We mould and assemble small household appliances, and our retail customers want a robot vacuum cleaner that also mops. It must come with a docking station that looks after it between runs.

1. Volume is 60,000 sets a year. It sells in the middle of the market, so cost counts on every piece.
2. It cleans hard floor and carpet in one run. Wet parts stay off carpet with pile up to 8 mm, and it crosses door sills of 12 mm.
3. It runs for 2.5 hours on a charge and travels at 0.25 m/s or more.
4. It passes under furniture with 120 mm of clearance and through gaps of 400 mm.
5. A light touch on its nose, a front corner or its top turns it back. It stops at stairs and when lifted.
6. The station charges the robot, empties its dust, refills its water, and washes and dries the mop, all unattended.
7. At 60 ml of dust a day, the owner handles dust once a month at most. The station holds 2 litres of clean water and as much waste, and one hand can carry either.
8. With the robot parked, the set takes no more than 440 mm of width, 520 mm of depth and 520 mm of height, without the mains cord. It weighs 14 kg at most, dry.
9. Mains is 220 V, 60 Hz, through our stock cord with an IEC 60320 C13 connector, rated 10 A. The set must pass IEC 60335-1.
10. The owner changes mop cloths, brushes and filter without tools.
11. We assemble by hand at benches, so use no more than six kinds of screw. Our toolroom builds and maintains moulds with side slides, but none with unscrewing or collapsing cores.

# The design

**One outline for robot and station**

The mop sets the robot's outline. A dragged cloth is cheap, but the station would need its own machinery to scrub it. Two spinning pads can scrub themselves on a ribbed tray, so the station needs no moving scrubber. I take pads 130 mm across, centred 100 mm behind the wheel axle and 67 mm to each side.

In a round body, the pads' outer edge lies √(67² + 100²) + 65 = 185 mm from the middle. With a rim, that means a robot about 384 mm across, which leaves 8 mm a side in a 400 mm gap and widens the station too. A rounded square of 352 mm with corners of radius 132 holds the same pads. It measures 355 mm over the bumper's rim and still turns within about 391 mm.

The station could stand beside the robot, but 440 mm less the robot's 355 leaves 85 mm, and the dust fan alone is 100 mm across. I put a tower over the parking bay. The bay's roof is at 139 mm, pumps and dust bag fill the space up to 325 mm, and the tanks stand above that. The top is at 470 mm.

**Wheels, brushes and pads**

Each drive wheel sits on a swinging arm with 26 mm of drop, pulled down by a spring, so it keeps its grip when a sill lifts the body. The motor lies at the arm's pivot. Four spur stages give (33/13)³ × 48/13 = 60:1, so 8 mNm becomes 0.36 N m after losses. On a 35 mm tyre radius that is 10 N a wheel. A loaded robot of about 40 N needs 5 N in all on a 7° ramp. At the 0.8 N m peak the last pinion carries 0.8/0.0144, or about 55 N. That gear is sintered bronze, here and in the side brush; the others are acetal.

The main brush floats on its own pivots and turns through 6.5:1. The side brush has 24:1, which gives 0.03 N m.

A screw under the side brush would send the owner for a driver, so two nylon tongues in its hub snap into notches in the shaft. Each is 3.6 mm wide, 1.3 thick and 5.4 long, and bends 0.37 mm. With 1500 MPa for moist nylon that takes 3 × 1500 × 0.66 × 0.37/5.4³ = 7 N. A slope of 45° with friction of 0.25 turns this into 7 × 1.25/0.75 = 11.7 N, so the pair lets go at about 23 N. The wheels use the same gear. Between the notches its shaft still measures 6.6 by 6 mm, and their peak of 0.8 N m shears it with about 16 MPa. The notches' sharp corners and the screw's pilot raise that, so its fatigue life in acetal is still to be worked out.

The pads press with about 6 N together. With wet friction of 0.8 and a mean radius of 46 mm, each needs 0.8 × 3 × 0.046 = 0.11 N m, and its gear motor gives 0.2. Both drives stand on one acetal bridge, which a lead screw raises 10.5 mm. The bridge only rests on the nut, so the pads can follow the floor.

Fan, pads and water all sit behind the axle. A sintered steel weight of about 0.3 kg in the nose is meant to keep the caster down; the balance with a full tank and wet pads isn't calculated yet. It is dead mass, but the battery and board already fill the rest of the nose.

**Getting wet pads over a ramp**

The robot backs in, so the pads arrive first. When the tyres touch the ramp's lip, the ramp under the pads' rear edge is already about 20 mm high, and the pads lift only 10.5. A slope shallow enough to pass under them would be near 3° and some 230 mm longer, which breaks the depth limit.

So the tail is lifted before the wheels arrive. Two 12 mm nylon rollers hang 4 mm over the floor, 170 mm behind the axle. They climb a wedge in the middle of the ramp, and the sprung wheels stay down and push. The wedge's face stands at 12/23, or 27.6°. Pin friction adds about 4°, so the push is tan 32° = 0.62 of the rollers' load. Plain skids with friction of 0.3 would need 0.97. I estimate that the tyres need a friction of 0.34 at the worst point, where they still stand on the room's floor; this is to be tested on smooth, wet floors.

The same wedge seats the caster, so the robot parks 3° nose down. The bay leaves 8 mm a side, and ribs in its rear corners centre the robot. The refill valve's funnel finds the nozzle from 3.5 mm off.

**Water and dust in the tower**

Pumping dirty water would put hair through a pump. Instead a vacuum on the sealed waste tank lifts the water from the tray. The rise from 20 to 440 mm needs 4 kPa, and the pump's relief opens at 10. Up to its full mark the waste tank holds about 300 cm² × 9.3 cm = 2.8 litres, less its pipes.

Dust goes through a floor port, a channel in the base and a 32 mm hose into a 2.5 litre bag. An open cup would release a cloud each time it was emptied. The dust fan and the water heater draw 3.6 A each and never run together, so the 10 A inlet has room.

**Making and assembling it**

At 60,000 a year nearly every shell is injection moulded. Most are ABS, with walls mostly of 2 to 2.5 mm in the robot and 3 mm in the station. The chassis and gear cases are PC-ABS, because they carry wheel loads and gear pins. The bay frame, front frame and rear cover, which stand next to mains parts, are flame-retardant ABS. The fan housing is flame-retardant PP and the heater's cradle is glass-filled PBT. All plastic threads are formed by the screws in plain pilots, so no core unscrews. Springs and contacts are stamped or coiled, and foam and cloth are die cut.

I buy the motors, fans, pumps, heaters, lidar, camera, battery pack, power supply, bearings and valves.

Wheel, brush and pad modules are built aside and dropped into the chassis from above. The bumper, main board and deck follow. The deck's leads are long enough to plug in with the deck held 80 mm up. Harnesses run along the flanks, clear of the wheel arms. The station's hose elbows sit on beaded nipples with spring clips. The battery comes out from below after four screws.

**Going through the brief**

- Volume: moulding suits it, but mould cavities and bench hours for 60,000 sets aren't planned yet. Cost: not costed; each piece needs a price before moulds are ordered.
- Carpet: to be tested. The pads lift 10.5 mm against 8 mm of pile, but there is no carpet sensor, so the camera must recognise the edge.
- Sills of 12 mm: to be tested. Sloped skids under the nose lift the caster onto them. The raised pads hang 12 − 10.5 = 1.5 mm lower than the sill's top, so they come down on it behind the wheels and must slide across.
- Running time: to be tested. The pack holds 14.4 × 5.2 = 75 Wh, which allows 30 W on average. The 60 W fan must therefore run well below full power. A power budget of all drives and electronics must show what is left for it; if that is too little, the pack must grow.
- Speed: met, 0.3 m/s at 82 rpm.
- Clearance: met, 105 mm high and 355 mm wide. The side brush reaches further, but its bristles bend.
- Touch, stairs and lifting: to be tested. The bumper has 4 mm of travel and the lidar's cap 1.6. The cap moves only backwards; sensing a touch from straight above would take another switch. Six sensors look down, and each wheel has a drop switch.
- Unattended care: to be tested as a whole.
- Dust: met, 2.5 litres against 1.8 a month.
- Water: met, about 2.7 litres. A tank filled on to its stand pipe's top weighs about 37 N and has its own handle.
- Size: met. The station is 395 mm wide and 470 high. Parked bristles add up to 8 mm of width and bring the depth to about 460.
- Mass: estimated at 12 kg, to be weighed.
- Mains: the C14 inlet takes the stock cord. IEC 60335-1 is to be tested. The side panels and tank well are plain ABS and rely on the housings of the mains parts behind them. The power box's is listed as plain ABS too, and must be bought in a flame-retardant grade.
- Tool-free changes: met. Pads, main brush and filter come out by hand, and the side brush pulls off its shaft at about 23 N. Whether that grip holds against carpet and tangled hair is to be tested.
- Screws: met, five kinds. Moulds: met, slides only.

Some tight spots in docking stay open. The roller forks pass the dust port with about 3.5 mm a side, so the beacon must steer to about a degree or the robot tries again. On the way out I estimate that the brush guard clears the wedge by only 0.2 mm, and that the port's soft boot just grazes. One tuft of the side brush also rubs the wedge's flank. Moulding tolerances can use up 0.2 mm, so the guard's bevel or the wedge must give more room before the moulds are cut. All four need checking on first mouldings.

design.py (build123d, millimetres) builds the pieces and their assembly, and ends with product, the parts list, where each made piece names the folder of its shop programs. Its other words: bodies: what moves as one, the first standing still; joins: how the copies of a body hold; joints: a tree, each at 0 in the pose drawn; stops: copies that meet at the end of a range; couples: gears, screws, belts and cables; followers: pushed along until they touch; springs: their two ends; cables: drawn only; order: each copy with the way it comes from, and how far; show: about six seconds of the product at work; bends: pressed aside as the other moves; limbs: a latch, tab or flap that bends as part of its piece; yearly: how many are made in a year; spec: the ratings, loads, sizes and flows of such a product; drives: what moves each axis; tools: tool points with their payload; unit: two parts of one bought reducer or screw. Part 1 of 5:

FILE: design.py
"""Robot vacuum and mop with its wash station."""

from math import acos, atan2, cos, degrees, pi, radians, sin, tan

from build123d import *


# ---------------------------------------------------------------- mouldings and screws
WALL, THIN, STATION_WALL = 2.5, 2, 3
DRAFT, RIB_DRAFT = 1, 0.6
BOSS, PILOT, CLEAR, SCREW_L = 6, 2.4, 3.3, 9.5  # for thread-forming screws ST 2.9 x 9.5
MAGNET_D, MAGNET_H = 6, 2
PLAY = 0.2

# ---------------------------------------------------------------- robot: its origin lies on the floor under the axle, the nose toward -y
HALF, CORNER = 176, 132
BELLY, RIM_TOP, DECK, LIP = 17, 26, 87.5, 90
FLOOR = BELLY + WALL
SHELL_DRAFT, SHELL_INSET, DECK_INSET = 3, 0.5, 8.6
FLANK_Y, BUMPER_END, SKIRT_Y, SKIRT_Z = -16, -25, -42, 80
RECESS = DECK - WALL  # the lid lies on this level
CEILING = RECESS - WALL
HOUSING_SEAT = 74
HOUSING_SCREWS = [(x * s, y) for x, y in ((46, -138), (90, -88), (162, 52), (38, 162)) for s in (1, -1)]
COVER_SCREWS = [(x * s, y) for x, y in ((54, -114), (78, -70)) for s in (1, -1)]
LID_MAGNETS = [(x * s, y) for x, y in ((70, -46), (22, 128)) for s in (1, -1)]
SPEAKER_AT, SPEAKER_PITCH, SPEAKER_HOLE = (2, 48), 4.6, 2.2

BUMPER_TRAVEL, BUMPER_SWAY, BUMPER_CAM, BUMPER_TRIP, NOSE_INSET = 4, 2, 40, 1.8, 7.6
WALL_SENSOR = (-55, 48)  # it looks out of the bumper's right flank
TAB_Z = (RIM_TOP + PLAY, RIM_TOP + PLAY + WALL)
GUIDE_POSTS = [(x * s, y) for x, y in ((26, -158), (142, -95)) for s in (1, -1)]
LEAF_SCREW, LEAF_PEG, LEAF_Y, LEAF_Z, LEAF_TIP = (42, -151), (50, -151), -158, 30, 102.8
LEAF_T, LEAF_R, LEAF_W, LEAF_FOOT = 0.5, 2, 12, (38, 54, 11)
WINDOW_Z, WINDOW_H, WINDOW_TOP, WINDOW_BOTTOM, WINDOW_R, WINDOW_DEPTH = 57, 47, 43, 54, 14, 4
LAMP_X, LAMP_W, LAMP_H, LENS_Z = 27, 8, 26, 49
CAMERA_Y, CAMERA_SEAT, CAMERA_SCREWS = -162.5, 44, [(31, -139), (-31, -139)]
LENS_D, LENS_HOLDER = 5, (9, 1.5)  # the bumper sways round the slim lens, and stops short of its holder
SENSOR_SEAT, SENSOR_EAR = 27, 9  # cliff sensors and optical switches hang by one ear
CLIFF_SENSORS = [(x * s, y, turn * s) for x, y, turn in ((64, -148, 0), (146, 64, 0), (124, -91, 90)) for s in (1, -1)]  # nose, tail, and ahead of each tyre
BUMPER_SWITCHES, LIFT_SWITCH = [(81, -142), (-81, -142)], (-54, 150)
PLUNGER_TIP, PLUNGER_Z, PLUNGER_D, PLUNGER_TRAVEL, SWITCH_PEG = 7.6, 2.9, 1.6, 1.6, 3.25  # detector switches

LIDAR_Y, TURRET_D, TURRET_TOP, TURRET_SKIRT, TURRET_WELL = -60, 75, 105, 6, 91
TURRET_POSTS, TURRET_RING, TURRET_BLEND, TURRET_FLOOR = (35, 145, 215, 325), 86, 3, DECK - 3
TURRET_SCREWS, TURRET_SEAT, TURRET_TAB, LIDAR_SEAT = [(x * s, y) for x, y in ((40.5, -2), (33, -24)) for s in (1, -1)], 75, 41.5, 74.5
LIDAR_SCREWS = [(x, LIDAR_Y + y) for x in (20.5, -20.5) for y in (35.5, -35.5)]

MODULE, BACKLASH, SHIFT = 0.6, 0.1, 0.3  # all spur gears
PINION, STEP_WHEEL, OUTPUT_WHEEL = 13, 33, 48
ROLLER_STEP, ROLLER_WHEEL = (46, 24), 44
GEAR_BASE, LAYER, FACE, LAST_FACE, GEAR_PIN = 0.8, 4, 3.2, 5.2, 2  # the last stage of each train is the widest
HUB_D, HUB_L, STUB_L, FLATS, FLATS_L, WHEEL_GATE = 10, 18, 2.6, 6, 8, 8
BEARING = (8, 16, 5)  # ball bearing 688
SNAP = (1.4, 2.7, 3.3)  # notches for the side brush: top and bottom under the shaft's shoulder, and half the width left between them
MOTOR_SCREWS = [(0, 8), (0, -8)]  # M2.5 holes of 320 and 385 motors
STEP, LAST_STEP = MODULE * (PINION + STEP_WHEEL) / 2, MODULE * (PINION + OUTPUT_WHEEL) / 2

TYRE_D, TYRE_W, RIM_D, TRACK, TREADS = 70, 20, 60, 240, 18
ARM_PINS, ARM_L, ARM_R = [STEP, 2 * STEP, 3 * STEP], 3 * STEP + LAST_STEP, 18.5
ARM_SCREWS = [(2.5 * STEP, 13.5), (2.5 * STEP, -13.5)]
ARM_LEAN, ARM_DROP = 5, 27
ARM_X = TRACK / 2 + TYRE_W / 2 + 1 + THIN  # the floor of its gear case
PIVOT = (-ARM_L * cos(radians(ARM_LEAN)), TYRE_D / 2 + ARM_L * sin(radians(ARM_LEAN)))
SLEEVE_D, TRUNNION_D, LUG_L, LUG_W, PEG_D, PEG_R = 31.6, 8, 41.5, 9, 4.4, 25
LUG_LEAN = ARM_DROP / 2  # the lug swings as far behind the upright as it rests ahead of it
SPRING_PEG = (PIVOT[0] - PEG_R * sin(radians(LUG_LEAN)), PIVOT[1] + PEG_R * cos(radians(LUG_LEAN)))
SPRING_X, SPRING_POST, SPRING_D, SPRING_WIRE = 142, 29, 8, 1.1
HOOD, HOOD_ROOF = (108, 157, -79.5, 37.5), 73  # the wheel's room
HOOD_SCREWS = [(100, -80), (100, 33), (146, 45)]

CASTER_Y, CASTER_TRAIL, CASTER_D, CASTER_W, CASTER_WELL, STEM_D, STEM_TOP = -132, 9, 20, 18, 42, 6.6, 40
CASTER_ROOF = 25.5
TAIL_X, TAIL_AXLE, TAIL_D, TAIL_W, TAIL_SKID = 33, (170, 10), 12, 6, (155.5, 165)  # two rollers behind the pads straddle the station's port
SKID_T, TAIL_PLAY = 2.2, 0.3
TAIL_CHEEK = (TAIL_W + SKID_T) / 2 + TAIL_PLAY
WEIGHT_Z, WEIGHT_SCREWS, WEIGHT_RIBS = (37, 57), [(21, -114.5), (-21, -114.5)], [(14, -140), (-14, -140)]

ROLLER_AT, ROLLER_D, ROLLER_X, ROLLER_VANES = (-14, 20), 40, (-85, 78), 6
ROLLER_PLAY = 1.5  # at the bearing cap: the nylon core grows when it is damp
ROLLER_PINS = [MODULE * (PINION + ROLLER_STEP[0]) / 2]
ROLLER_L, ROLLER_R = ROLLER_PINS[0] + MODULE * (ROLLER_STEP[1] + ROLLER_WHEEL) / 2, 17
ROLLER_COVER_SCREWS, ROLLER_EARS, ROLLER_ROOTS = [(2, 18.5), (2, -18.5)], [(19, 22.5), (19, -22.5)], [(19, 16), (19, -16)]
TUNNEL_R, TUNNEL_X, TUNNEL_FOOT = 21.2, (-95, 81), 6
FLOAT_PIVOT, FLOAT_ARM_X, FLOAT_SINK, FLOAT_ANGLE = (-54, 27), 45, 1, 7.5
FLOAT_SCREWS, FLOAT_SEAT = [(s * (FLOAT_ARM_X + 9.2), FLOAT_PIVOT[0] + 4.8) for s in (1, -1)], FLOAT_PIVOT[1] + 1.7
GUARD_HOOKS, SQUARE, JOURNAL, CAP_W = (-62, 56), 5, 4.4, 14
THROAT = (56, 27, 43)  # width, bottom and top of the way from roller to bin
CHIMNEY_Y, BIN_WALL_Y, BIN_WALL_X, SCRAPER_Y = 10, 17.6, 46, 4

BRUSH_AT, BRUSH_ARMS, BRUSH_TURN, BRUSH_DROOP, STALK_END, TUFT_L = (-112, -108), 3, 5, 8, (46, 4.4), 48
TUFT_HOLE = (2.5, 6)
BRUSH_PINS, BRUSH_L, BRUSH_HEADING, BRUSH_SEAT = [STEP, 2 * STEP], 2 * STEP + LAST_STEP, 156, 35
BRUSH_SCREWS, BRUSH_EARS = [(1.5 * STEP, 13.5), (1.5 * STEP, -13.5)], [(22, -23), (-20, 12)]

PADS, PAD_D, PAD_T, PAD_PRESS, PAD_LIFT = [(67, 100), (-67, 100)], 130, 4, 3, 10.5
BRIDGE_Z, LIFT_AT, LIFT_SEAT, LIFT_PITCH = 27, (0, 134), 52, 0.7
LIFT_GUIDES, LIFT_SCREWS, GUIDE_FOOT, GUIDE_L = [(60, 134), (-60, 134)], [(10, 154), (-10, 154)], BELLY + 1, 40
NUT_FLATS, NUT_L, PAD_SPRING_D, PAD_SPRING_WIRE = 7, 14, 14.2, 0.9
PAD_MOTOR_HOLES, PAD_SHAFT, PAD_FLATS, PAD_SHAFT_END = [(x, y) for x in (25, -8) for y in (9, -9)], 8, 7, BRIDGE_Z + WALL - 20

BIN, BIN_Z, BIN_PORT, FILTER = (88, 22, 76), (21, 82), (0, 38, 28, 16), (112, 38, 10, 53)
PORT_FOOT, PORT_SEAT, GASKET_T, SEAL_W, SEAL_ROOM, LID_HOOK = 6.8, 2.5, 4, 3, 2.1, 11
FAN_Z, FAN_Y, FAN_NECK, FAN_SEAT, FAN_SCREWS = 52, 88, 28, 50, [(26, 114), (-26, 114)]
LOFT_Z, EAR_Z = 66.5, 72  # water tank and exhaust duct lie over the pad drives
TANK_EARS, EXHAUST_EARS, TANK_OUTLET, TANK_VENT = [(39, 100), (138, 113)], [(-111, 100), (-53, 128)], (140, 78), (74, 147.5)
TANK_SEAT, TANK_NECK, TANK_INLET = CEILING - 2.1, (-8, 143, 155), 6
TANK_ROOTS, EXHAUST_ROOTS = [(48, 100), (131, 107)], [(-105, 100), (-60, 128)]
PUMP_AT, PUMP_PITCH, DRIP = (116, 64), 30, (94, 71)
PUMP_SCREWS, PLATE_SCREWS = [(PUMP_AT[0] + s * PUMP_PITCH / 2, PUMP_AT[1]) for s in (1, -1)], [(20, 164), (-20, 164)]
PLATE_SEAT = 28
PLATE_W, PLATE_T, PLATE_Y, PLATE_H, CONTACT_Z, RECEIVER_Z, REFILL_Z = 14, 0.6, 171, 22, 40, 56, 74
BATTERY, BATTERY_Y = (133, 38, 38), -85  # eight 18650 cells
BATTERY_ROOF = BELLY + BATTERY[2] + 1.3  # a foam pad of 2 mm holds the pack down
BATTERY_BAY = (-79, -101, -76)  # beside the pack: room for its plug and the fold of its lead
BOARD_T, BOARD_Z = 1.6, 60.5
BOARD_EDGE = [(-80, -44), (-80, -93), (-52, -93), (-39, -106), (-39, -130), (80, -130), (80, -44)]
BOARD_SCREWS = [(75, -50), (-75, -50), (75, -124), (-32, -123)]
KEY_Y, KEY_BOARD, KEY_LAMP = -128, (56, 24), (0, -7)
PLUGS = {  # on the main board; the battery's hangs under it
    "roller": (75, -61), "left wheel": (75, -74), "left pad": (75, -89), "left rear": (75, -103), "speaker": (75, -114), "charge": (63, -49), "lidar": (44, -49),
    "right wheel": (-75, -64), "right pad": (-66.5, -79), "right rear": (-66.5, -65), "fan": (-60, -49), "lift": (-41, -49), "battery": (-73, -84),
    "side brush": (-24, -125), "right front": (-12.5, -125), "keys": (2, -125), "camera": (15, -125), "left front": (28, -125),
}

# ---------------------------------------------------------------- station: its origin lies on the floor, 8 mm behind the seam of front panel and sides
SIDE, NOSE, BACK, TOP = 197.5, -58, 242, 468
BACK_R, GROOVE, PLINTH_TOP, PLATFORM = 30, 10, 50, 62
DOCK_Y, DOCK_Z, DOCK_TILT = -14, 24, 3  # where the robot stands, nose down
RAMP_Y, RAMP_R, RAMP_LIP, RAMP_ANGLE, VERGE_Z, PLINTH_Y = -203, 60, 2, 7, 14, -22
TRACKS, TRACK_RIBS, TRACK_PITCH, TRACK_RIB_H, RAMP_PEGS = (100, 152), 24, 7.2, 2, [(70, -36), (-70, -36)]
LOW_RIBS = 4  # the first are half as high, and the side brush's hub passes over them
WEDGE = (50, 36, -179, 14)  # half widths at foot and top, and the place and height of the top's front edge
WEDGE_TAIL, LANDING = (36.5, -125, -90), 3  # behind the caster's seat it narrows to this half width, and ends this high over the ramp
BAY_GAP, BAY_Y, ROOF = 8, 50, 139
ROOF_TOP = ROOF + STATION_WALL
SEAT = ROOF_TOP + 8  # the machines stand on bosses this high
BASIN_Z, CHANNEL, RISER_Y, HOSE_D = 19.5, 22, 206, 32
DRAIN, SPOUTS, CHUTE, CHOCK = (44, 144), [(60, 107), (-60, 107)], (62, 108, 198), (-26, 25.2)
BASIN_NIPPLES, NIPPLE_L = [DRAIN, *SPOUTS], 8
PROBE, PROBE_Z = (-44, 144), BASIN_Z + 4  # it stops the water 2 mm under the basin's front rim
HOSE_HOLES = [(x, 212) for x, _ in (*BASIN_NIPPLES, PROBE)]
FEET = [(x * s, y) for x, y in ((168, 0), (168, 212)) for s in (1, -1)]
FRAME_SCREWS = [(x * s, y) for x, y in ((172, 120), (140, 214)) for s in (1, -1)]
PANEL_Z, PANEL_END, STRIP_Z, BAND_Z, RIM_T = (148, 406), -8, (402, 410), 429, 3
STEP_Y, STEP_Z, RIM_BLEND = (108, 128), 446, 1.5
LIGHT_W, LIGHT_Z, LIGHT_LEADS = 82, 407.5, 3
TRIM_SCREWS = [(x * s, y) for x, y in ((60, -30), (160, -16)) for s in (1, -1)]
FRAME_X, FRAME_TOP = 185.2, ROOF + 19  # the bay frame's rim, on which the side panels rest
SIDE_SCREW_X, SIDE_SCREWS = 162, [(12, 166, -1), (216, 166, 1), (24, 445, -1), (216, 316, 1)]  # y, z, and whether the driver comes from the front or the rear
REAR_SCREWS, REAR_SEAT = [(x * s, z) for x, z in ((150, 152), (150, 316)) for s in (1, -1)], 232
FACE_Y, FACE_LOW, FACE_HIGH = -47, [(126, 163), (-126, 163)], [(110, 387), (-110, 387)]
PANEL_MAGNETS, PANEL_PEGS = [(x * s, z) for x, z in ((128, 360), (95, 162)) for s in (1, -1)], [(95, 360), (-95, 360)]
CHAMBER, CHAMBER_Y, INLET_Z = (-138, 62, 178, 318), 88, 280
DUST_FAN_AT, DUST_FAN_D, DUST_FAN_L, DUST_FAN_EARS = (-76, 246), 100, 110, (90, 210, 330)
FAN_MOUNT_T, FAN_MOUNT_ROOM, MOTOR_FILTER, SHROUD, BAG_SENSOR = 5, 3.4, (96, 5, 4), (108, 206), (36, 290)
TANK, TANK_R, TANK_Z, WELL_FLOOR, TANK_LID = (4.5, 184.5, 50, 232), (6, 26), (330, 464), 325, 469
PIPE_TOP, FULL_Z = 440, 425
HANDLE_AT, HANDLE_W, HANDLE_T, HANDLE_SWING = (140, 458), 24, 3, 95
HANDLE_PIN, HANDLE_HEAD = (5, 11, 2.8), (8, 1)  # the shank's diameter and length, and how far it stands out of the tank
HANDLE_BACK, HANDLE_R, HANDLE_WEB = BACK - 0.5, (16, 37), 2.2
CLEAN_PORTS, WASTE_PORTS, EMPTY_SENSOR, TANK_SWITCH = [(-30, 208)], [(60, 208), (100, 208)], (-150, 150), (150, 140)
CONTACT_T, CONTACT_W, CONTACT_Y, CONTACT_SEAT = 0.5, 8, 175.5, 106
CONTROL_AT, CONTROL_BOARD = (102, 66), (64, 96)
CONTROL_PLUGS = {
    "water pump": (-17, 42), "valve": (-7, 42), "air pump": (3, 42), "dryer": (14, 42), "power": (26, 0), "contacts": (-27, 30),
    "beacon": (-27, 18), "light": (-27, 8), "levels": (-27, -3), "bag": (-27, -15), "heater": (-27, -24), "basin": (-27, -32),
}
POWER_AT, HEATER_AT, DRYER_AT, VALVE_AT = (160, 110), (-110, 118), (85, 184), (-155, 192)
HEATER_PITCH, CRADLE_PITCH, CRADLE_H = 122, 46, 10
STATION_PUMPS, INLET_AT, INLET = [(62, 134), (112, 134)], (120, 230), (27.5, 20)


# ---------------------------------------------------------------- sketches and features
def outline(*corners):
    """A face through corners (x, y), or (x, y, radius) where they are rounded."""
    path = []
    for k, corner in enumerate(corners):
        before, here, after = (Vector(c[:2]) for c in (corners[k - 1], corner, corners[(k + 1) % len(corners)]))
        if len(corner) < 3 or not corner[2]:
            path.append([here])
            continue
        a, b = (before - here).normalized(), (after - here).normalized()
        half, r = radians(a.get_angle(b)) / 2, corner[2]
        path.append([here + a * r / tan(half), here + (a + b).normalized() * (r / sin(half) - r), here + b * r / tan(half)])
    edges = [Edge.make_three_point_arc(*p) for p in path if len(p) == 3]
    edges += [Edge.make_line(p[-1], q[0]) for p, q in zip(path, path[1:] + path[:1]) if (p[-1] - q[0]).length > 1e-6]
    face = Face(Wire(edges))
    return face if face.normal_at().Z > 0 else -face


def rect(x0, x1, y0, y1, r=0):
    """r: one radius, or four from the corner (x0, y0) round to (x0, y1)."""
    radii = r if isinstance(r, tuple) else (r,) * 4
    return outline(*((x, y, k) for (x, y), k in zip(((x0, y0), (x1, y0), (x1, y1), (x0, y1)), radii)))


def centred(x, y, width, length, r=0):
    return rect(x - width / 2, x + width / 2, y - length / 2, y + length / 2, r)


def disc(d, x=0, y=0):
    return Pos(x, y) * Face(Wire.make_circle(d / 2))


def discs(d, places):
    return [disc(d, x, y) for x, y, *_ in places]


def bar(a, b, width, r=0):
    """A strip from a to b."""
    way = Vector(b) - Vector(a)
    return Pos(*a) * Rot(0, 0, degrees(atan2(way.Y, way.X))) * rect(0, way.length, -width / 2, width / 2, r)


def grown(face, by):
    return Face(face.outer_wire().offset_2d(by))


def polar(length, angle, about=(0, 0)):
    return about[0] + length * cos(radians(angle)), about[1] + length * sin(radians(angle))


def pair(*places):
    """Each place, and its mirror image across the centre line."""
    return [(side * x, *rest) for x, *rest in places for side in (1, -1)]


def lean(height, draft=DRAFT):
    return height * tan(radians(draft))


def prisms(sketch, z0, z1, draft=DRAFT, on=Plane.XY):
    """The sketch drawn from z0 to z1 over a plane; it narrows on its way by the draft."""
    solids, rise = [], (0, 0, abs(z1 - z0))
    for face in sketch if isinstance(sketch, list) else [sketch]:
        solid = Solid.extrude_taper(face, rise, draft) if draft else Solid.extrude(face, rise)
        solids.append(on.location * Pos(0, 0, z0) * (solid if z1 > z0 else solid.mirror(Plane.XY)))
    return solids


def pad(sketch, z0, z1, draft=DRAFT, on=Plane.XY, mode=Mode.ADD):
    add(prisms(sketch, z0, z1, draft, on), mode=mode)


def pocket(sketch, z0, z1, draft=DRAFT, on=Plane.XY):
    pad(sketch, z0, z1, draft, on, Mode.SUBTRACT)


def holes(d, places, z0, z1, on=Plane.XY):
    pocket(discs(d, places), z0, z1, 0, on)


def bosses(places, z0, z1, on=Plane.XY):
    """Screw bosses that stand on a wall at z0, cored down to it."""
    pad(discs(BOSS + 2 * lean(abs(z1 - z0), RIB_DRAFT), places), z0, z1, RIB_DRAFT, on)
    pocket(discs(PILOT, places), z1, z0, RIB_DRAFT, on)


def pillars(places, z0, z1, wall=WALL):
    """Tall screw bosses on a wall at z0, hollow from its far side."""
    way, foot = (1 if z1 > z0 else -1), BOSS + 1.4 + 2 * lean(abs(z1 - z0))
    pad(discs(foot, places), z0, z1)
    pocket(discs(foot - 3.4, places), z0 - way * wall, z1 - way * SCREW_L)
    pocket(discs(PILOT, places), z1, z1 - way * SCREW_L, RIB_DRAFT)


def wells(places, z0, z1, wall=WALL, on=Plane.XY):
    """Hollow posts on a wall at z0; a screw sinks into each from the far side."""
    way, foot = (1 if z1 > z0 else -1), 10 + 2 * lean(abs(z1 - z0), RIB_DRAFT)
    pad(discs(foot, places), z0, z1, RIB_DRAFT, on)
    pocket(discs(foot - 3.4, places), z0 - way * wall, z1 - way * WALL, RIB_DRAFT, on)
    holes(CLEAR, places, z1 - way * WALL, z1, on)


def seats(d, places, floor, mouth, draft=RIB_DRAFT, on=Plane.XY):
    """Holes that grip over 3 mm at their floor, and widen from there to lead the part in."""
    neck = floor + min(max(mouth - floor, -3), 3)
    holes(d, places, floor, neck, on)
    if abs(mouth - neck) > 0.01:
        pocket(discs(d + 2 * lean(abs(mouth - neck), draft), places), mouth, neck, draft, on)


def fence(outer, inner, z0, z1, draft=RIB_DRAFT, on=Plane.XY):
    """A closed rib between two outlines; it thins from its root at z0."""
    add(prisms(outer, z0, z1, draft, on)[0] - prisms(inner, z1, z0, draft, on)[0])


def across(sketch, x0, x1, mode=Mode.ADD):
    """A side view (y, z), drawn along x."""
    pad(sketch, x0, x1, 0, Plane.YZ, mode)


def lengthwise(sketch, y0, y1, draft=0, mode=Mode.ADD):
    """A front view (x, z), drawn along y."""
    pad(sketch, -y0, -y1, draft, Plane.XZ, mode)


def notch(x, z, width, mouth):
    """A round-ended slot about (x, z) that opens toward the level mouth."""
    way, flare = (1 if mouth > z else -1), lean(abs(mouth - z), 2)
    sides = outline((x - width / 2, z), (x + width / 2, z), (x + width / 2 + flare, mouth + way), (x - width / 2 - flare, mouth + way))
    return (sides + disc(width, x, z)).face()


def plain(sketch, height):
    with BuildPart() as block:
        pad(sketch, 0, height, 0)
    return block.part


def mirrored(part):
    return part.mirror(Plane.YZ)


def turned(*corners):
    """A half section (radius, z), revolved about z."""
    return Solid.revolve(Plane.XZ * outline(*corners), 360, Axis.Z)


# ---------------------------------------------------------------- robot: shell
def plan(inset, setback=0):
    """The robot's rounded square, with its nose set back."""
    return rect(inset - HALF, HALF - inset, inset - HALF + setback, HALF - inset, CORNER - inset)


def tail(inset, y0):
    return rect(inset - HALF, HALF - inset, y0, HALF - inset, (0, 0, CORNER - inset, CORNER - inset))


def shell_inset(z):
    return SHELL_INSET + lean(z - RIM_TOP, SHELL_DRAFT)


def hood_plan(side, out=0):
    x0, x1, y0, y1 = HOOD
    return centred(side * (x0 + x1) / 2, (y0 + y1) / 2, x1 - x0 + 2 * out, y1 - y0 + 2 * out, 3.5 + out)


def ears_of(sensors):
    return [polar(SENSOR_EAR, 90 + sum(turn), (x, y)) for x, y, *turn in sensors]


def brush_place(x, y):
    """A point of the side brush's gear case, seen from above."""
    return polar(y, BRUSH_HEADING - 90, polar(x - BRUSH_L, BRUSH_HEADING, BRUSH_AT))


def port_plan(out):
    return centred(0, 0, BIN_PORT[2] + 2 * out, BIN_PORT[3] + 2 * out, out)


def battery_plan(out):
    (x, y0, y1), w, front, back = BATTERY_BAY, BATTERY[0] / 2 + 1.5 + out, BATTERY_Y - BATTERY[1] / 2 - 1 - out, BATTERY_Y + BATTERY[1] / 2 + 1 + out
    return outline((w, front, 2 + out), (w, back, 2 + out), (-w, back, 2 + out), (-w, y1 + out), (x - out, y1 + out, 2 + out), (x - out, y0 - out, 4 + out), (-w, y0 - out), (-w, front, 3.9))


def skids(side, x, root):
    """A pair of ribs with this side view, under the level root."""
    blank = prisms(side, -HALF, HALF, 0, Plane.YZ)[0]
    add([rib & blank for rib in prisms([centred(at, 0, SKID_T, 2 * HALF) for at in (x, -x)], root, 0, RIB_DRAFT)])


def tail_forks():
    """Cheeks for the tail rollers. The inner ones lead a sill from the lifted pads down to the rollers."""
    (y, z), (toe, heel), r = TAIL_AXLE, TAIL_SKID, TAIL_D / 2 - 1
    flare = lean(BELLY - z + r)
    skids(outline((toe, BELLY), (toe + flare, PAD_LIFT + 0.5), (heel, z - r), (y + r, z - r, r), (y + r + flare, BELLY)), TAIL_X - TAIL_CHEEK, BELLY)
    skids(notch(y, z, 7.2, BELLY), TAIL_X + TAIL_CHEEK, BELLY)
    across(disc(2.97, y, z), -HALF, HALF, Mode.SUBTRACT)


def make_chassis():
    with BuildPart() as chassis:
        pad(plan(NOSE_INSET, BUMPER_TRAVEL), RIM_TOP, BELLY)
        pad(tail(0, FLANK_Y - 3), RIM_TOP, BELLY)
        pocket([plan(NOSE_INSET + WALL, BUMPER_TRAVEL), tail(WALL, FLANK_Y - 3 + WALL)], RIM_TOP, FLOOR)
        # battery pocket and caster well, open below
        pad(battery_plan(WALL), FLOOR, BATTERY_ROOF + THIN)
        pocket(battery_plan(0), BELLY, BATTERY_ROOF)
        pocket(Pos(*PLUGS["battery"]) * rect(-5.2, 7, -7, 7, 1.2), BATTERY_ROOF, BATTERY_ROOF + THIN, 0)  # the board's socket hangs through here
        pad(disc(CASTER_WELL + 2 * THIN, 0, CASTER_Y), FLOOR, CASTER_ROOF + WALL)
        pad(disc(STEM_D + 4.4, 0, CASTER_Y), CASTER_ROOF, STEM_TOP)
        pocket(disc(CASTER_WELL, 0, CASTER_Y), BELLY, CASTER_ROOF)
        pocket(disc(STEM_D + 0.3, 0, CASTER_Y), CASTER_ROOF, STEM_TOP, RIB_DRAFT)
        # wheel wells, with the lower halves of the arms' bearings
        for side in (1, -1):
            fence(hood_plan(side, WALL + 0.2), hood_plan(side), FLOOR, PIVOT[1])
            x0, x1, _, y1 = HOOD
            opening = [(x0 + 0.4, -66), (x1 - 0.4, -66), (x1 - 0.4, 21), (ARM_X, 21), (ARM_X, y1 - 0.4), (x0 + 0.4, y1 - 0.4)]
            pocket(outline(*((side * x, y, 3.5) for x, y in opening)), BELLY, FLOOR, 0)
            across(disc(SLEEVE_D + 0.4, *PIVOT), side * (x0 - 3), side * (x0 + 1), Mode.SUBTRACT)
            across(disc(TRUNNION_D + 0.4, *PIVOT), side * (x1 - 1), side * (x1 + 3), Mode.SUBTRACT)
        # the springs' posts are ribbed to the wells' walls, and their tips stand in the hoods
        posts, shoulder = pair((SPRING_X, SPRING_POST)), SPRING_PEG[1] - SPRING_D / 2 - PLAY
        pad([Pos(*post) * Rot(0, 0, 90) * disc(12) for post in posts], FLOOR, shoulder)
        for side in (1, -1):
            post, (_, x1, _, y1) = (side * SPRING_X, SPRING_POST), HOOD
            pad([bar(post, (side * (x1 + 1), SPRING_POST), THIN), bar(post, (side * SPRING_X, y1 + 1), THIN)], FLOOR, PIVOT[1] - 1, RIB_DRAFT)
        pocket(discs(7.4, posts), BELLY, shoulder - WALL)
        pad(discs(PEG_D + 0.1, posts), shoulder, HOOD_ROOF + THIN, RIB_DRAFT)
        # roller opening, and cradles for the pins on which the roller unit floats
        pocket(rect(-104.5, 104.5, -46, BIN_WALL_Y - 1.8, 4), BELLY, FLOOR, 0)
        pad([centred(x, FLOAT_PIVOT[0], 3, 11, 1) for x, in pair((FLOAT_ARM_X + 4.4,))], FLOOR, FLOAT_PIVOT[1] + 1.6, RIB_DRAFT)
        pad([centred(x, FLOAT_PIVOT[0] + 3.8, 3, 3.2) for x, in pair((FLOAT_ARM_X + 6,))], FLOOR, FLOAT_PIVOT[1] + 1.6, RIB_DRAFT)
        bosses(FLOAT_SCREWS, FLOOR, FLOAT_SEAT)
        across(notch(*FLOAT_PIVOT, 3.3, 32), -FLOAT_ARM_X - 6, FLOAT_ARM_X + 6, Mode.SUBTRACT)
        # bin guides and the port through which the station empties it
        pad([centred(x, y, 2.2, 14, 0.8) for x, y in pair((BIN[0] + 0.9, 56))], FLOOR, 44, RIB_DRAFT)
        pad([centred(x, y, 14, 2.2, 0.8) for x, y in pair((72, BIN[2] + 0.9))], FLOOR, 44, RIB_DRAFT)
        pad([centred(x, y, 14, 2.2, 0.8) for x, y in pair((72, BIN[1] - 0.65))], FLOOR, 30, RIB_DRAFT)
        pad([centred(x, 50, 1.6, 44, 0.6) for x, in pair((70,))], FLOOR, BIN_Z[0], 0)
        pocket(Pos(*BIN_PORT[:2]) * port_plan(6.4), BELLY, FLOOR, 0)
        pad([centred(x, BIN_WALL_Y + THIN / 2, 7, 5.4, 0.6) for x, in pair((BIN_WALL_X,))], FLOOR, 40, RIB_DRAFT)  # the bin's wall stands in these
        pocket(centred(0, BIN_WALL_Y + THIN / 2, 2 * BIN_WALL_X + 0.8, THIN + 0.6), 40, FLOOR, RIB_DRAFT)
        # stiffening ribs
        pad([bar((x0, y), (x1, y), 1.4) for x0, x1, y in ((-150, 150, 80), (-100, 100, 122))], FLOOR, FLOOR + 3, 0)
        pad([bar((x, 80), (x, 158), 1.4) for x, in pair((46,))], FLOOR, FLOOR + 3, 0)
        # posts and bosses
        wells(HOUSING_SCREWS, FLOOR, HOUSING_SEAT)
        pillars(pair(*HOOD_SCREWS), FLOOR, PIVOT[1])
        pillars(BOARD_SCREWS, FLOOR, BOARD_Z)
        pillars(CAMERA_SCREWS, FLOOR, CAMERA_SEAT)
        pillars(WEIGHT_SCREWS, FLOOR, WEIGHT_Z[0])
        pad([centred(x, y, 1.8, 8, 0.6) for x, y in WEIGHT_RIBS], CASTER_ROOF + WALL, WEIGHT_Z[0], RIB_DRAFT)
        pillars(FAN_SCREWS, FLOOR, FAN_SEAT)
        pillars(LIFT_SCREWS, FLOOR, LIFT_SEAT)
        pillars(TANK_EARS, FLOOR, EAR_Z)
        pillars([brush_place(*ear) for ear in BRUSH_EARS], FLOOR, BRUSH_SEAT)
        pad([centred(x, BATTERY_Y, 1.6, 12, 0.6) for x in (-20, 30)], BATTERY_ROOF + THIN, BOARD_Z, 0)
        low = ears_of(CLIFF_SENSORS + BUMPER_SWITCHES + [LIFT_SWITCH]) + PUMP_SCREWS
        bosses(low, FLOOR, SENSOR_SEAT)
        bosses(PLATE_SCREWS, FLOOR, PLATE_SEAT)
        pocket(discs(PILOT - 0.2, low + PLATE_SCREWS + FLOAT_SCREWS), FLOOR, FLOOR - 1.2, 0)
        pad(discs(9, GUIDE_POSTS), FLOOR, RIM_TOP)
        pad(discs(BOSS, GUIDE_POSTS), RIM_TOP, TAB_Z[1] + PLAY, 0)
        pocket(discs(PILOT, GUIDE_POSTS), TAB_Z[1] + PLAY, FLOOR - 1, RIB_DRAFT)
        bosses(pair(LEAF_SCREW), FLOOR, LEAF_Z)
        pad(discs(4, pair(LEAF_PEG)), FLOOR, LEAF_Z, RIB_DRAFT)
        pad(discs(2, pair(LEAF_PEG)), LEAF_Z, LEAF_Z + 1.5, 0)
        pad(discs(BOSS, COVER_SCREWS), FLOOR, 27, RIB_DRAFT)
        pocket(discs(PILOT, COVER_SCREWS), BELLY, 25.4, RIB_DRAFT)
        pad(discs(8.4, LIFT_GUIDES), FLOOR, BRIDGE_Z - PAD_PRESS)
        holes(3.96, LIFT_GUIDES, GUIDE_FOOT, BRIDGE_Z)
        tail_forks()
        # openings in the floor
        holes(14, PADS, BELLY, FLOOR)
        holes(BEARING[1] + 5.6, [BRUSH_AT], BELLY, FLOOR)
        pocket([Pos(x, y) * Rot(0, 0, turn) * centred(0, 0, 14.4, 8.4, 1.2) for x, y, turn in CLIFF_SENSORS], BELLY, FLOOR, 0)
        holes(4.4, [*pair(DRIP), TANK_VENT], BELLY, FLOOR)  # the water drips onto the pads here
    return chassis.part


def make_bottom_cover():
    with BuildPart() as cover:
        pad(outline((-84, -59, 4), (-84, -126, 8), (-52, -141, 6), (-52, -162, 6), (52, -162, 6), (52, -141, 6), (84, -126, 8), (84, -59, 4)), BELLY, BELLY - THIN, 0)
        pad(disc(CASTER_WELL + 6, 0, CASTER_Y), BELLY - THIN, BELLY - THIN - 1.5, 0)
        pad([centred(x, BATTERY_Y, 1.6, 48, 0.7) for x, in pair((40,), (60,))], BELLY - THIN, BELLY - THIN - 1.2, 0)
        skids(outline((-161, BELLY - THIN), (-138, 4, 8), (CASTER_Y + CASTER_TRAIL, 4, 8), (-98, BELLY - THIN)), 26.5, BELLY - THIN)  # these lift the caster onto a sill
        holes(CASTER_WELL + 2, [(0, CASTER_Y)], BELLY - THIN - 1.5, BELLY)
        holes(CLEAR, COVER_SCREWS, BELLY - THIN, BELLY)
    return cover.part


def make_port_boot():
    """Meets the station's seal. It is buttoned into the floor, and folds away on sills."""
    with BuildPart() as boot:
        pad(port_plan(8), FLOOR, BIN_Z[0], 0)
        pad(port_plan(6.5), FLOOR, BELLY, 0)
        pad(port_plan(7), BELLY, PORT_FOOT, 2)
        pocket(port_plan(4.3), BIN_Z[0], PORT_FOOT)
    return boot.part


def make_battery_pad():
    return plain(centred(0, 0, 90, 20, 3), 2)


def speaker_holes():
    """Nineteen holes in a hexagon, as (y, z)."""
    cells = [(q, r) for q in range(-2, 3) for r in range(-2, 3) if abs(q + r) <= 2]
    return [(SPEAKER_AT[0] + SPEAKER_PITCH * (q + r / 2), SPEAKER_AT[1] + SPEAKER_PITCH * r * sin(pi / 3)) for q, r in cells]


def rear_openings():
    """Exhaust slots and the windows for the charging plates, as a front view."""
    slots = [centred(-66 - 6 * k, 75, 3, 11, 1.4) for k in range(7)]
    return slots + [centred(x, CONTACT_Z, PLATE_W - 2, 13, 2) for x, _ in PLATE_SCREWS]


def front_opening():
    return outline((-HALF, RIM_TOP + PLAY), (SKIRT_Y + 4, RIM_TOP + PLAY), (SKIRT_Y, SKIRT_Z), (-HALF, SKIRT_Z))


TURRET_SWITCH = (0, LIDAR_Y + TURRET_TAB + PLUNGER_TIP, CEILING)


def make_upper_housing():
    foot, front_inset = RIM_TOP + PLAY, DECK_INSET - lean(DECK - RIM_TOP)
    with BuildPart() as housing:
        pad(tail(SHELL_INSET, FLANK_Y), foot, LIP, SHELL_DRAFT)
        chamfer(housing.edges().group_by(Axis.Z)[-1], 0.8)
        pocket(rect(DECK_INSET - HALF - 1.8, HALF + 1.8 - DECK_INSET, -30, HALF + 1.8 - DECK_INSET, (0, 0, *[CORNER + 1.8 - DECK_INSET] * 2)), LIP, RECESS, 16)
        with BuildPart() as front:
            pad(plan(front_inset, BUMPER_TRAVEL), foot, DECK)
            fillet(front.edges().group_by(Axis.Z)[-1], 2)
            pocket(rect(-HALF, HALF, LIDAR_Y, HALF), RECESS, DECK, 0)
        # the room inside; the front is open behind the bumper
        pocket(tail(SHELL_INSET + WALL, FLANK_Y + WALL), foot, CEILING, SHELL_DRAFT)
        room = prisms(plan(front_inset + WALL, BUMPER_TRAVEL), foot, RECESS)[0]
        add(room - prisms(rect(-HALF, HALF, LIDAR_Y - WALL, HALF), CEILING, DECK, 0)[0], mode=Mode.SUBTRACT)
        across(front_opening(), -HALF, HALF, Mode.SUBTRACT)
        # well for the turret
        pad(disc(TURRET_WELL + 3, 0, LIDAR_Y), RECESS, TURRET_FLOOR - THIN, 0)
        pocket(disc(TURRET_WELL, 0, LIDAR_Y), DECK, TURRET_FLOOR, 10)
        bosses(LIDAR_SCREWS, CEILING, LIDAR_SEAT)
        pocket(discs(PILOT - 0.2, LIDAR_SCREWS), CEILING, CEILING + 0.8, 0)
        collars = [(x, LIDAR_Y + y + PLUNGER_TRAVEL / 2) for x, y in TURRET_SCREWS]  # a knock from any side ahead drives the turret's bosses back in these
        pad(discs(11.4, collars), CEILING, TURRET_SEAT, RIB_DRAFT)
        pocket(discs(BOSS + PLUNGER_TRAVEL + 2 * lean(TURRET_FLOOR - TURRET_SEAT, RIB_DRAFT), collars), TURRET_SEAT, TURRET_FLOOR, RIB_DRAFT)
        pocket(rect(-5.2, 5.2, LIDAR_Y + TURRET_TAB - THIN - 0.5, LIDAR_Y + TURRET_TAB + PLUNGER_TRAVEL + 0.5, 0.6), CEILING, TURRET_FLOOR, 0)
        pad(discs(1.94, pair((SWITCH_PEG, TURRET_SWITCH[1]))), CEILING, CEILING - 3, 0)
        holes(63, [(0, LIDAR_Y)], TURRET_FLOOR - THIN, TURRET_FLOOR)
        # opening for the bin, seats for the lid's magnets, bosses
        pocket(rect(-BIN[0] - 3.6, BIN[0] + 3.6, BIN[1] - 0.3, BIN[2] + 1, 5), CEILING, RECESS, 0)
        pocket(centred(0, HALF - DECK_INSET - 6, 26, 12, 4), RECESS, RECESS - 1.2, 20)  # a finger gets under the lid here
        pad(discs(13.4, LID_MAGNETS), CEILING, CEILING - 1.6, 0)
        pad(discs(9.4, LID_MAGNETS), CEILING, CEILING - MAGNET_H - 1.4)
        holes(10, LID_MAGNETS, CEILING, RECESS)
        holes(MAGNET_D + 0.1, LID_MAGNETS, CEILING - MAGNET_H, CEILING)
        bosses([p for p in HOUSING_SCREWS if p[1] < LIDAR_Y], RECESS, HOUSING_SEAT)
        bosses([p for p in HOUSING_SCREWS if p[1] > LIDAR_Y], CEILING, HOUSING_SEAT)
        bosses(EXHAUST_EARS, CEILING, EAR_Z + WALL)
        motor_y, motor_z = floated(ROLLER_AT[0], ROLLER_AT[1] + ROLLER_L)
        pad(centred(ROLLER_CASE_X + ROLLER_DEPTH + 1, motor_y, 2, 8), CEILING, motor_z + ROLLER_R, 0)  # the roller unit floats up to this
        across(discs(SPEAKER_HOLE, speaker_holes()), HALF - 6, HALF, Mode.SUBTRACT)
        for opening in rear_openings():
            add(rear_cutter(opening), mode=Mode.SUBTRACT)
        lengthwise(discs(8, [(0, RECEIVER_Z), (0, REFILL_Z)]), HALF - 8, HALF, mode=Mode.SUBTRACT)
    return housing.part


def rear_cutter(opening, end=HALF):
    """Steel that pierces the rear wall through an opening."""
    reach = abs(opening.center().X) + 2 - (HALF - CORNER)
    return prisms(opening, -(HALF - 7.5 - max(reach, 0) ** 2 / 250), -end, 0, Plane.XZ)[0]


def make_lid():
    with BuildPart() as lid:
        pad(plan(DECK_INSET - 0.1, BUMPER_TRAVEL), RECESS, DECK, 0)
        fillet(lid.edges().group_by(Axis.Z)[-1], 1.4)
        pocket([rect(-HALF, HALF, -HALF, LIDAR_Y + 0.3), disc(TURRET_WELL, 0, LIDAR_Y), centred(0, HALF - DECK_INSET, 30, 14, 6)], RECESS, DECK, 0)
        pad(discs(9.2, LID_MAGNETS), RECESS, CEILING + 0.1, 0)
        holes(MAGNET_D + 0.1, LID_MAGNETS, CEILING, CEILING + MAGNET_H)
    return lid.part


def make_turret():
    """A cap that floats on the deck: a knock drives its tab into a switch, whose plunger pushes it forward again."""
    radius, under, foot, r = TURRET_D / 2, TURRET_TOP - TURRET_SKIRT, TURRET_FLOOR + 1.8, TURRET_BLEND
    with BuildPart() as turret:
        add(turned((0, TURRET_TOP), (radius - 0.2, TURRET_TOP, 1.2), (radius, under), (radius - 2.9, under), (radius - 3, TURRET_TOP - THIN), (0, TURRET_TOP - THIN)))
        add(turned((radius + 0.4, TURRET_FLOOR), (TURRET_RING / 2, TURRET_FLOOR), (TURRET_RING / 2, foot), (radius + 0.4, foot)))
        # the posts blend into skirt and ring, which rounds the windows' corners
        band = turned((radius - 2.4, TURRET_FLOOR), (radius + 0.55, TURRET_FLOOR), (radius + 0.1, under), (radius - 1.5, under + 2), (radius - 2.65, under + 2))
        buttress = turned((radius + 0.4, TURRET_FLOOR), (radius + 2.4, TURRET_FLOOR), (radius + 2.4, foot), (radius + 1.5, foot + r), (radius - 0.3, under - 1), (radius + 0.3, foot + r))
        head = [(6.1, TURRET_TOP), (6, under + PLAY), (2.5, under + PLAY, r), (2.35, TURRET_FLOOR)]
        heel = [(6, TURRET_FLOOR), (6, foot - PLAY), (2.1, foot - PLAY, r), (1.95, under)]
        head, heel = (prisms(outline(*half, *((-y, *rest) for y, *rest in reversed(half))), 0, TURRET_D, 0, Plane.YZ)[0] for half in (head, heel))
        post = (band & head) + (buttress & heel)
        add([Rot(0, 0, angle) * post for angle in TURRET_POSTS])
        pad(discs(BOSS, TURRET_SCREWS), TURRET_FLOOR, TURRET_SEAT - PLAY, RIB_DRAFT)
        pocket(discs(PILOT, TURRET_SCREWS), TURRET_SEAT - PLAY, TURRET_FLOOR + 0.6, RIB_DRAFT)
        pad(rect(-4, 4, TURRET_TAB - THIN, TURRET_TAB + 0.04, 0.4), TURRET_FLOOR, CEILING - 5, RIB_DRAFT)
    return turret.part


# ---------------------------------------------------------------- robot: bumper
WINDOW_PLANE = Plane((0, shell_inset(WINDOW_Z) - HALF, WINDOW_Z), x_dir=(1, 0, 0), z_dir=(0, -cos(radians(SHELL_DRAFT)), sin(radians(SHELL_DRAFT))))


def window_shape(out=0):
    top, bottom, high, r = WINDOW_TOP + out, WINDOW_BOTTOM + out, WINDOW_H / 2 + out, WINDOW_R + out
    return outline((-bottom, -high, r), (bottom, -high, r), (top, high, r), (-top, high, r))


def bumper_end(z0, z1):
    return outline((BUMPER_END + lean(RIM_TOP - z0), z0), (HALF + 5, z0), (HALF + 5, z1), (BUMPER_END - lean(z1 - RIM_TOP), z1))


def make_bumper():
    with BuildPart() as bumper:
        pad(plan(SHELL_INSET), RIM_TOP, LIP, SHELL_DRAFT)
        chamfer(bumper.edges().group_by(Axis.Z)[-1], 0.8)
        pocket(plan(SHELL_INSET + WALL), RIM_TOP, LIP - WALL, SHELL_DRAFT)
        pocket(plan(DECK_INSET - 1.9), LIP, LIP - WALL, 14)
        across(bumper_end(RIM_TOP, LIP), -HALF, HALF, Mode.SUBTRACT)
        lengthwise(Pos(0, WINDOW_Z) * window_shape(0.15), -HALF, 10 - HALF, mode=Mode.SUBTRACT)
        across(disc(8, *WALL_SENSOR), -HALF, 8 - HALF, Mode.SUBTRACT)
    return bumper.part

def guide_slot(x, y):
    """A post's room as the bumper gives way. Its V centres the bumper, and turns a push from the side into travel."""
    knee, end = y - BUMPER_SWAY / tan(radians(BUMPER_CAM)), y - BUMPER_TRAVEL
    return grown(outline((x, y), (x - BUMPER_SWAY, knee), (x - BUMPER_SWAY, end), (x + BUMPER_SWAY, end), (x + BUMPER_SWAY, knee)), BOSS / 2)


def make_bumper_rim():
    tongue = shell_inset(TAB_Z[1]) + WALL + 0.1
    with BuildPart() as rim:
        pad(plan(-1.3), BELLY, RIM_TOP, 2)
        pad(plan(tongue), RIM_TOP, TAB_Z[1], 0)
        pocket(plan(0.9), BELLY, RIM_TOP - THIN, 2)
        pocket(plan(tongue + THIN), RIM_TOP - THIN, TAB_Z[1], 0)
        with BuildPart() as tabs:
            pad([rect(x - 9, x + 9, -HALF, y + 7, (0, 0, 8, 8)) for x, y in GUIDE_POSTS[:2]], *TAB_Z, 0)
            pad([centred(x + 12.5 * x / abs(x), y - BUMPER_TRAVEL / 2, 42, 18, 5) for x, y in GUIDE_POSTS[2:]], *TAB_Z, 0)
            pad([rect(x - 4, x + 4, -HALF, y - BUMPER_TRIP) for x, y in BUMPER_SWITCHES], *TAB_Z, 0)  # flags for the switches
            pad(plan(tongue + 1), BELLY, LIP, 0, mode=Mode.INTERSECT)
        pocket([guide_slot(*post) for post in GUIDE_POSTS], *TAB_Z, 0)
        across(bumper_end(BELLY, LIP), -HALF - 5, HALF + 5, Mode.SUBTRACT)
    return rim.part


def lamp_shapes(out=0):
    return [centred(x, -1, LAMP_W + 2 * out, LAMP_H + 2 * out, LAMP_W / 2 + out) for x in (LAMP_X, -LAMP_X)]


def make_camera_window():
    face = lambda out, z: Pos(0, 0, z) * centred(0, 0, 72 + 2 * out, 38 + 2 * out, 5 + out)
    with BuildPart() as window:
        pad(window_shape(), 0, -WALL - 0.4, 0)
        loft([Pos(0, 0, -WALL - 0.4) * window_shape(), face(2, -WINDOW_DEPTH - 1.6)], ruled=True)
        pad([rect(-28, 28, y, y + 5, 1.5) for y in (WINDOW_H / 2 - 2, -WINDOW_H / 2 - 3)], -WALL - 0.05, -WALL - 1.65, 0)  # glued behind the bumper
        loft([window_shape(-2), face(0, -WINDOW_DEPTH)], ruled=True, mode=Mode.SUBTRACT)
        pocket(centred(0, -1.5, 29, 33, 7), -WINDOW_DEPTH, -WINDOW_DEPTH - 0.4, 0)
        pocket([*lamp_shapes(0.1), disc(10, 0, LENS_Z - WINDOW_Z + 0.3)], -WINDOW_DEPTH, -WINDOW_DEPTH - 1.6, 0)
    return window.part


def make_lamp_lens():
    with BuildPart() as lens:
        pad(centred(0, 0, LAMP_W, LAMP_H, LAMP_W / 2), 0, 2.2, 0)
        fillet(lens.edges().group_by(Axis.Z)[-1], 0.8)
        pad(centred(0, 0, LAMP_W + 3, LAMP_H + 3, LAMP_W / 2 + 1.5), 0, -1, 0)
    return lens.part


def bent_strip(corners, thickness, radius):
    """The edge view of a strip that is folded at right angles; corners lie on its middle."""
    points, sides = [Vector(c) for c in corners], ([], [])
    ways = [(b - a).normalized() for a, b in zip(points, points[1:])]
    for k, point in enumerate(points):
        before, after = ways[max(k - 1, 0)], ways[min(k, len(ways) - 1)]
        turn = round(before.cross(after).Z)
        left = Vector(0, 0, 1).cross(before + after if turn else before) * thickness / 2
        for side, hand in zip(sides, (1, -1)):
            side.append((*tuple(point + left * hand)[:2], radius + thickness * (turn != hand) if turn else 0))
    return outline(*sides[0], *reversed(sides[1]))


LEAF_SIDES, LEAF_REACH = [x - LEAF_SCREW[0] for x in LEAF_FOOT[:2]], LEAF_TIP - LEAF_SCREW[0]
LEAF_HOLES = [(CLEAR, (0, 0)), (2.2, (LEAF_PEG[0] - LEAF_SCREW[0], 0))]


def leaf_path():
    y = LEAF_Y - LEAF_SCREW[1]
    return [(y + LEAF_FOOT[2], LEAF_T / 2), (y, LEAF_T / 2), (y, LEAF_R + LEAF_T + 1 + LEAF_W)]


def make_left_leaf_spring():
    """Its origin lies under the screw's hole."""
    y, top = leaf_path()[-1]
    with BuildPart() as leaf:
        across(bent_strip(leaf_path(), LEAF_T, LEAF_R), *LEAF_SIDES)
        lengthwise(rect(LEAF_SIDES[1], LEAF_REACH, top - LEAF_W, top), y - LEAF_T / 2, y + LEAF_T / 2)
        pocket([disc(d, *place) for d, place in LEAF_HOLES], 0, LEAF_T, 0)
    return leaf.part


def make_right_leaf_spring():
    return mirrored(make_left_leaf_spring())


def charging_plate_path():
    y = PLATE_Y - PLATE_SCREWS[0][1] - PLATE_T / 2
    return [(-5, PLATE_T / 2), (y, PLATE_T / 2), (y, PLATE_H)]


def make_charging_plate():
    with BuildPart() as plate:
        across(bent_strip(charging_plate_path(), PLATE_T, 2 * PLATE_T), -PLATE_W / 2, PLATE_W / 2)
        holes(CLEAR, [(0, 0)], 0, PLATE_T)
    return plate.part


# ---------------------------------------------------------------- gear trains: the motor's axis is z, the train runs along +x
def teeth(count, driven):
    """Involute teeth, 20 degrees. A pinion has a tooth toward +x, a driven wheel a gap toward -x."""
    shift, angle = -SHIFT if driven else SHIFT, radians(20)
    pitch = MODULE * count / 2
    base, tip, root = pitch * cos(angle), pitch + MODULE * (1 + shift), pitch - MODULE * (1.25 - shift)
    involute = lambda a: tan(a) - a
    half = lambda r: degrees((MODULE * (pi / 2 + 2 * shift * tan(angle)) - BACKLASH / 2) / (2 * pitch) + involute(angle) - involute(acos(min(base / r, 1))))
    start, step, edges = max(base, root), 360 / count, []
    for k in range(count):
        at = k * step + (180 + step / 2 if driven else 0)
        flanks = [[polar(r, at + hand * half(r)) for r in (start, (start + tip) / 2, tip)] for hand in (-1, 1)]
        edges += [Edge.make_three_point_arc(*flank) for flank in flanks]
        edges.append(Edge.make_line(flanks[0][2], flanks[1][2]))
        gap = [polar(start, at + half(start)), polar(root, at + half(start)), polar(root, at + step - half(start)), polar(start, at + step - half(start))]
        edges += [Edge.make_line(a, b) for a, b in zip(gap, gap[1:]) if a != b]
    face = Face(Wire(edges))
    return face if face.normal_at().Z > 0 else -face


def web_recess(inner, count, z0, z1):
    outer = MODULE * (count / 2 - 4.5)
    add(turned((inner, z0), (outer, z0), (outer - 0.1, z1), (inner + 0.1, z1)), mode=Mode.SUBTRACT)


def make_motor_pinion():
    with BuildPart() as pinion:
        pad(teeth(PINION, False), 0, LAYER + 0.6, 0)
        holes(2.24, [(0, 0)], 0, LAYER + 0.6)
    return pinion.part


STEP_TOP, LAST_TOP = FACE + LAYER + 0.4, FACE + LAST_FACE + 0.6


def step_gear(wheel, pinion, top, moulded=True):
    with BuildPart() as gear:
        pad(teeth(wheel, True), 0, FACE, 0)
        pad(teeth(pinion, False), FACE, top, 0)
        if moulded:
            web_recess(3, wheel, 0, 1.2)
        if pinion > 20:
            add(turned((3, top), (5, top), (4.9, FACE), (3.1, FACE)), mode=Mode.SUBTRACT)
        holes(GEAR_PIN + PLAY, [(0, 0)], 0, top)
    return gear.part


def make_step_gear():
    return step_gear(STEP_WHEEL, PINION, STEP_TOP)


def make_last_step_gear():
    """Oil-filled sintered bronze: at a drive wheel's peak torque its pinion bears 55 N."""
    return step_gear(STEP_WHEEL, PINION, LAST_TOP, moulded=False)


def make_roller_step_gear():
    return step_gear(*ROLLER_STEP, LAST_TOP)


def two_flats(d, flats):
    return (disc(d) & centred(0, 0, d, flats)).face()


def make_output_gear():
    """The last wheel of a drive wheel or of the side brush, in one with its shaft."""
    seat = -HUB_L - BEARING[2]
    with BuildPart() as gear:
        pad(teeth(OUTPUT_WHEEL, True), 0, LAST_FACE, 0)
        web_recess(HUB_D / 2 + 1, OUTPUT_WHEEL, LAST_FACE, THIN)
        pad(disc(HUB_D), LAST_FACE, LAST_FACE + STUB_L, 0)
        pad(disc(HUB_D + 0.4), 0, -HUB_L, RIB_DRAFT)
        pad(disc(BEARING[0]), -HUB_L, seat, 0)
        pad(two_flats(BEARING[0] - 0.1, FLATS), seat, seat - FLATS_L + PLAY, RIB_DRAFT)
        pocket([centred(x, 0, 2, 8) for x, in pair((SNAP[2] + 1,))], seat - SNAP[0], seat - SNAP[1], 0)  # the side brush snaps into these
        pocket(disc(6), LAST_FACE + STUB_L, 2 - HUB_L)
        pocket(disc(PILOT), seat - FLATS_L + PLAY, 2 - HUB_L, RIB_DRAFT)
    return gear.part


def case_depth(pins):
    return GEAR_BASE + LAYER * len(pins) + LAST_FACE + 0.6


def case_plan(length, radius):
    return rect(-radius, length + radius, -radius, radius, radius)


def gear_case(pins, length, radius, screws):
    """A tub with the motor's seat and the pins' bosses, into the part being built."""
    depth = case_depth(pins)
    pad(case_plan(length, radius), depth, -THIN)
    pocket(case_plan(length, radius - THIN), depth, 0)
    root, end = (0, depth) if abs(screws[0][1]) < radius else (depth, -THIN)
    pad(discs(BOSS + 0.4, screws), root, end, RIB_DRAFT)
    pocket(discs(PILOT, screws), depth, depth - SCREW_L, RIB_DRAFT)
    for k, x in enumerate(pins):
        pad(disc(5.4, x), 0, GEAR_BASE + k * LAYER - PLAY)
        seats(GEAR_PIN - 0.02, [(x, 0)], -0.8, GEAR_BASE + k * LAYER - PLAY)
    pocket([disc(10.1), *discs(2.8, MOTOR_SCREWS)], -THIN, 0, 0)


def gear_cover(pins, length, radius, screws):
    """Its lid, which shuts the pins in; z = 0 is the case's rim."""
    depth = case_depth(pins)
    pad([case_plan(length, radius), *discs(BOSS + 0.4, screws)], 0, THIN, 0)
    for k, x in enumerate(pins):
        end = GEAR_BASE + k * LAYER + (LAST_TOP if x == pins[-1] else STEP_TOP) + PLAY - depth
        pad(disc(5, x), 0, end)
        seats(GEAR_PIN + 0.1, [(x, 0)], 0.9, end)
    holes(CLEAR, screws, 0, THIN)


def bearing_boss(x, root, end):
    """A boss from root to end, with a seat for a ball bearing at its end."""
    way = 1 if end > root else -1
    pad(disc(BEARING[1] + 4.4 + 2 * lean(abs(end - root), RIB_DRAFT), x), root, end, RIB_DRAFT)
    seats(BEARING[1] - 0.09, [(x, 0)], end - way * BEARING[2], end, 2)
    pocket(disc(BEARING[1] - 2.4 + 2 * lean(abs(end - root)), x), root - way * THIN, end - way * BEARING[2])


# ---------------------------------------------------------------- robot: wheels and caster
ARM_DEPTH = case_depth(ARM_PINS)
ARM_GEAR_Z = GEAR_BASE + LAYER * len(ARM_PINS)
ARM_BEARING_Z = ARM_GEAR_Z - HUB_L - BEARING[2]


LUG_ANGLE = 90 + ARM_LEAN + LUG_LEAN


def lug_shape(end, width=LUG_W):
    return bar(polar(ARM_R - 1.4, LUG_ANGLE), polar(end, LUG_ANGLE), width, 0.5)


def make_left_wheel_arm():
    journal = HOOD[0] + 0.4 - ARM_X
    with BuildPart() as arm:
        gear_case(ARM_PINS, ARM_L, ARM_R, ARM_SCREWS)
        bearing_boss(ARM_L, -THIN, ARM_BEARING_Z)
        pad([centred(ARM_L, y, 1.6, 4, 0.5) for y in (10.5, -10.5)], 0, ARM_GEAR_Z - 0.3, RIB_DRAFT)  # a pull on the wheel ends on these, and leaves the bearing seated
        pad(disc(SLEEVE_D + 2.2), -THIN, journal, RIB_DRAFT)  # the motor's sleeve is the arm's inner trunnion
        pad(disc(SLEEVE_D), journal, journal - 3, 0)
        pocket(disc(28.4), journal - 3, -THIN, RIB_DRAFT)
        pad(lug_shape(LUG_L), -THIN, 1, 0)  # stop, switch cam and spring anchor
        pad(lug_shape(ARM_R + 0.6), 1, ARM_DEPTH, RIB_DRAFT)
        peg, collar = polar(PEG_R, LUG_ANGLE), SPRING_X - ARM_X - SPRING_D / 2 - PLAY
        pad([disc(PEG_D + 2.6, *peg), lug_shape(PEG_R - 1, 3)], 1, collar, RIB_DRAFT)
        pad(disc(PEG_D, *peg), collar, SPRING_X - ARM_X + 5, RIB_DRAFT)
        pocket(disc(3, *peg), -THIN, collar - 2.4, RIB_DRAFT)
    return arm.part


def make_right_wheel_arm():
    return make_left_wheel_arm().mirror(Plane.XZ)


def make_arm_cover():
    collar = HOOD[1] - 0.4 - ARM_X - ARM_DEPTH
    with BuildPart() as cover:
        gear_cover(ARM_PINS, ARM_L, ARM_R, ARM_SCREWS)
        pad(disc(TRUNNION_D + 3), THIN, collar)
        pad(disc(TRUNNION_D), collar, collar + 3, 0)
        pocket(disc(4.4), 0, collar + 1)
        holes(HUB_D + 0.3, [(ARM_L, 0)], 0, THIN)
    return cover.part


def rim_keys(out):
    return [Rot(0, 0, angle) * centred(RIM_D / 2, 0, 2 + 2 * out, 3 + 2 * out, 0.5) for angle in range(0, 360, 60)]


def make_wheel():
    """z = 0 lies on the bearing."""
    outer = -THIN - 1 - ARM_BEARING_Z
    with BuildPart() as wheel:
        pad([disc(RIM_D), *rim_keys(0)], outer, outer - TYRE_W, RIB_DRAFT)
        pocket(disc(RIM_D - 2 * THIN - 0.2), outer, -FLATS_L)
        pocket(disc(RIM_D - 2 * THIN - 0.4), outer - TYRE_W, -FLATS_L - WALL)
        pad([Rot(0, 0, angle) * rect(5, RIM_D / 2 - 1, -0.7, 0.7) for angle in range(30, 360, 60)], -FLATS_L, -2, RIB_DRAFT)
        pad(disc(12), -FLATS_L, -1)
        pad(disc(HUB_D), -1, 0, 0)
        pad(disc(2.6, WHEEL_GATE, 0), -FLATS_L - WALL, outer - TYRE_W, 3)  # carries the gate, away from the tyre
        pocket(two_flats(BEARING[0], FLATS + 0.1), 0, -FLATS_L, RIB_DRAFT)
        holes(CLEAR, [(0, 0)], -FLATS_L, -FLATS_L - WALL)
    return wheel.part
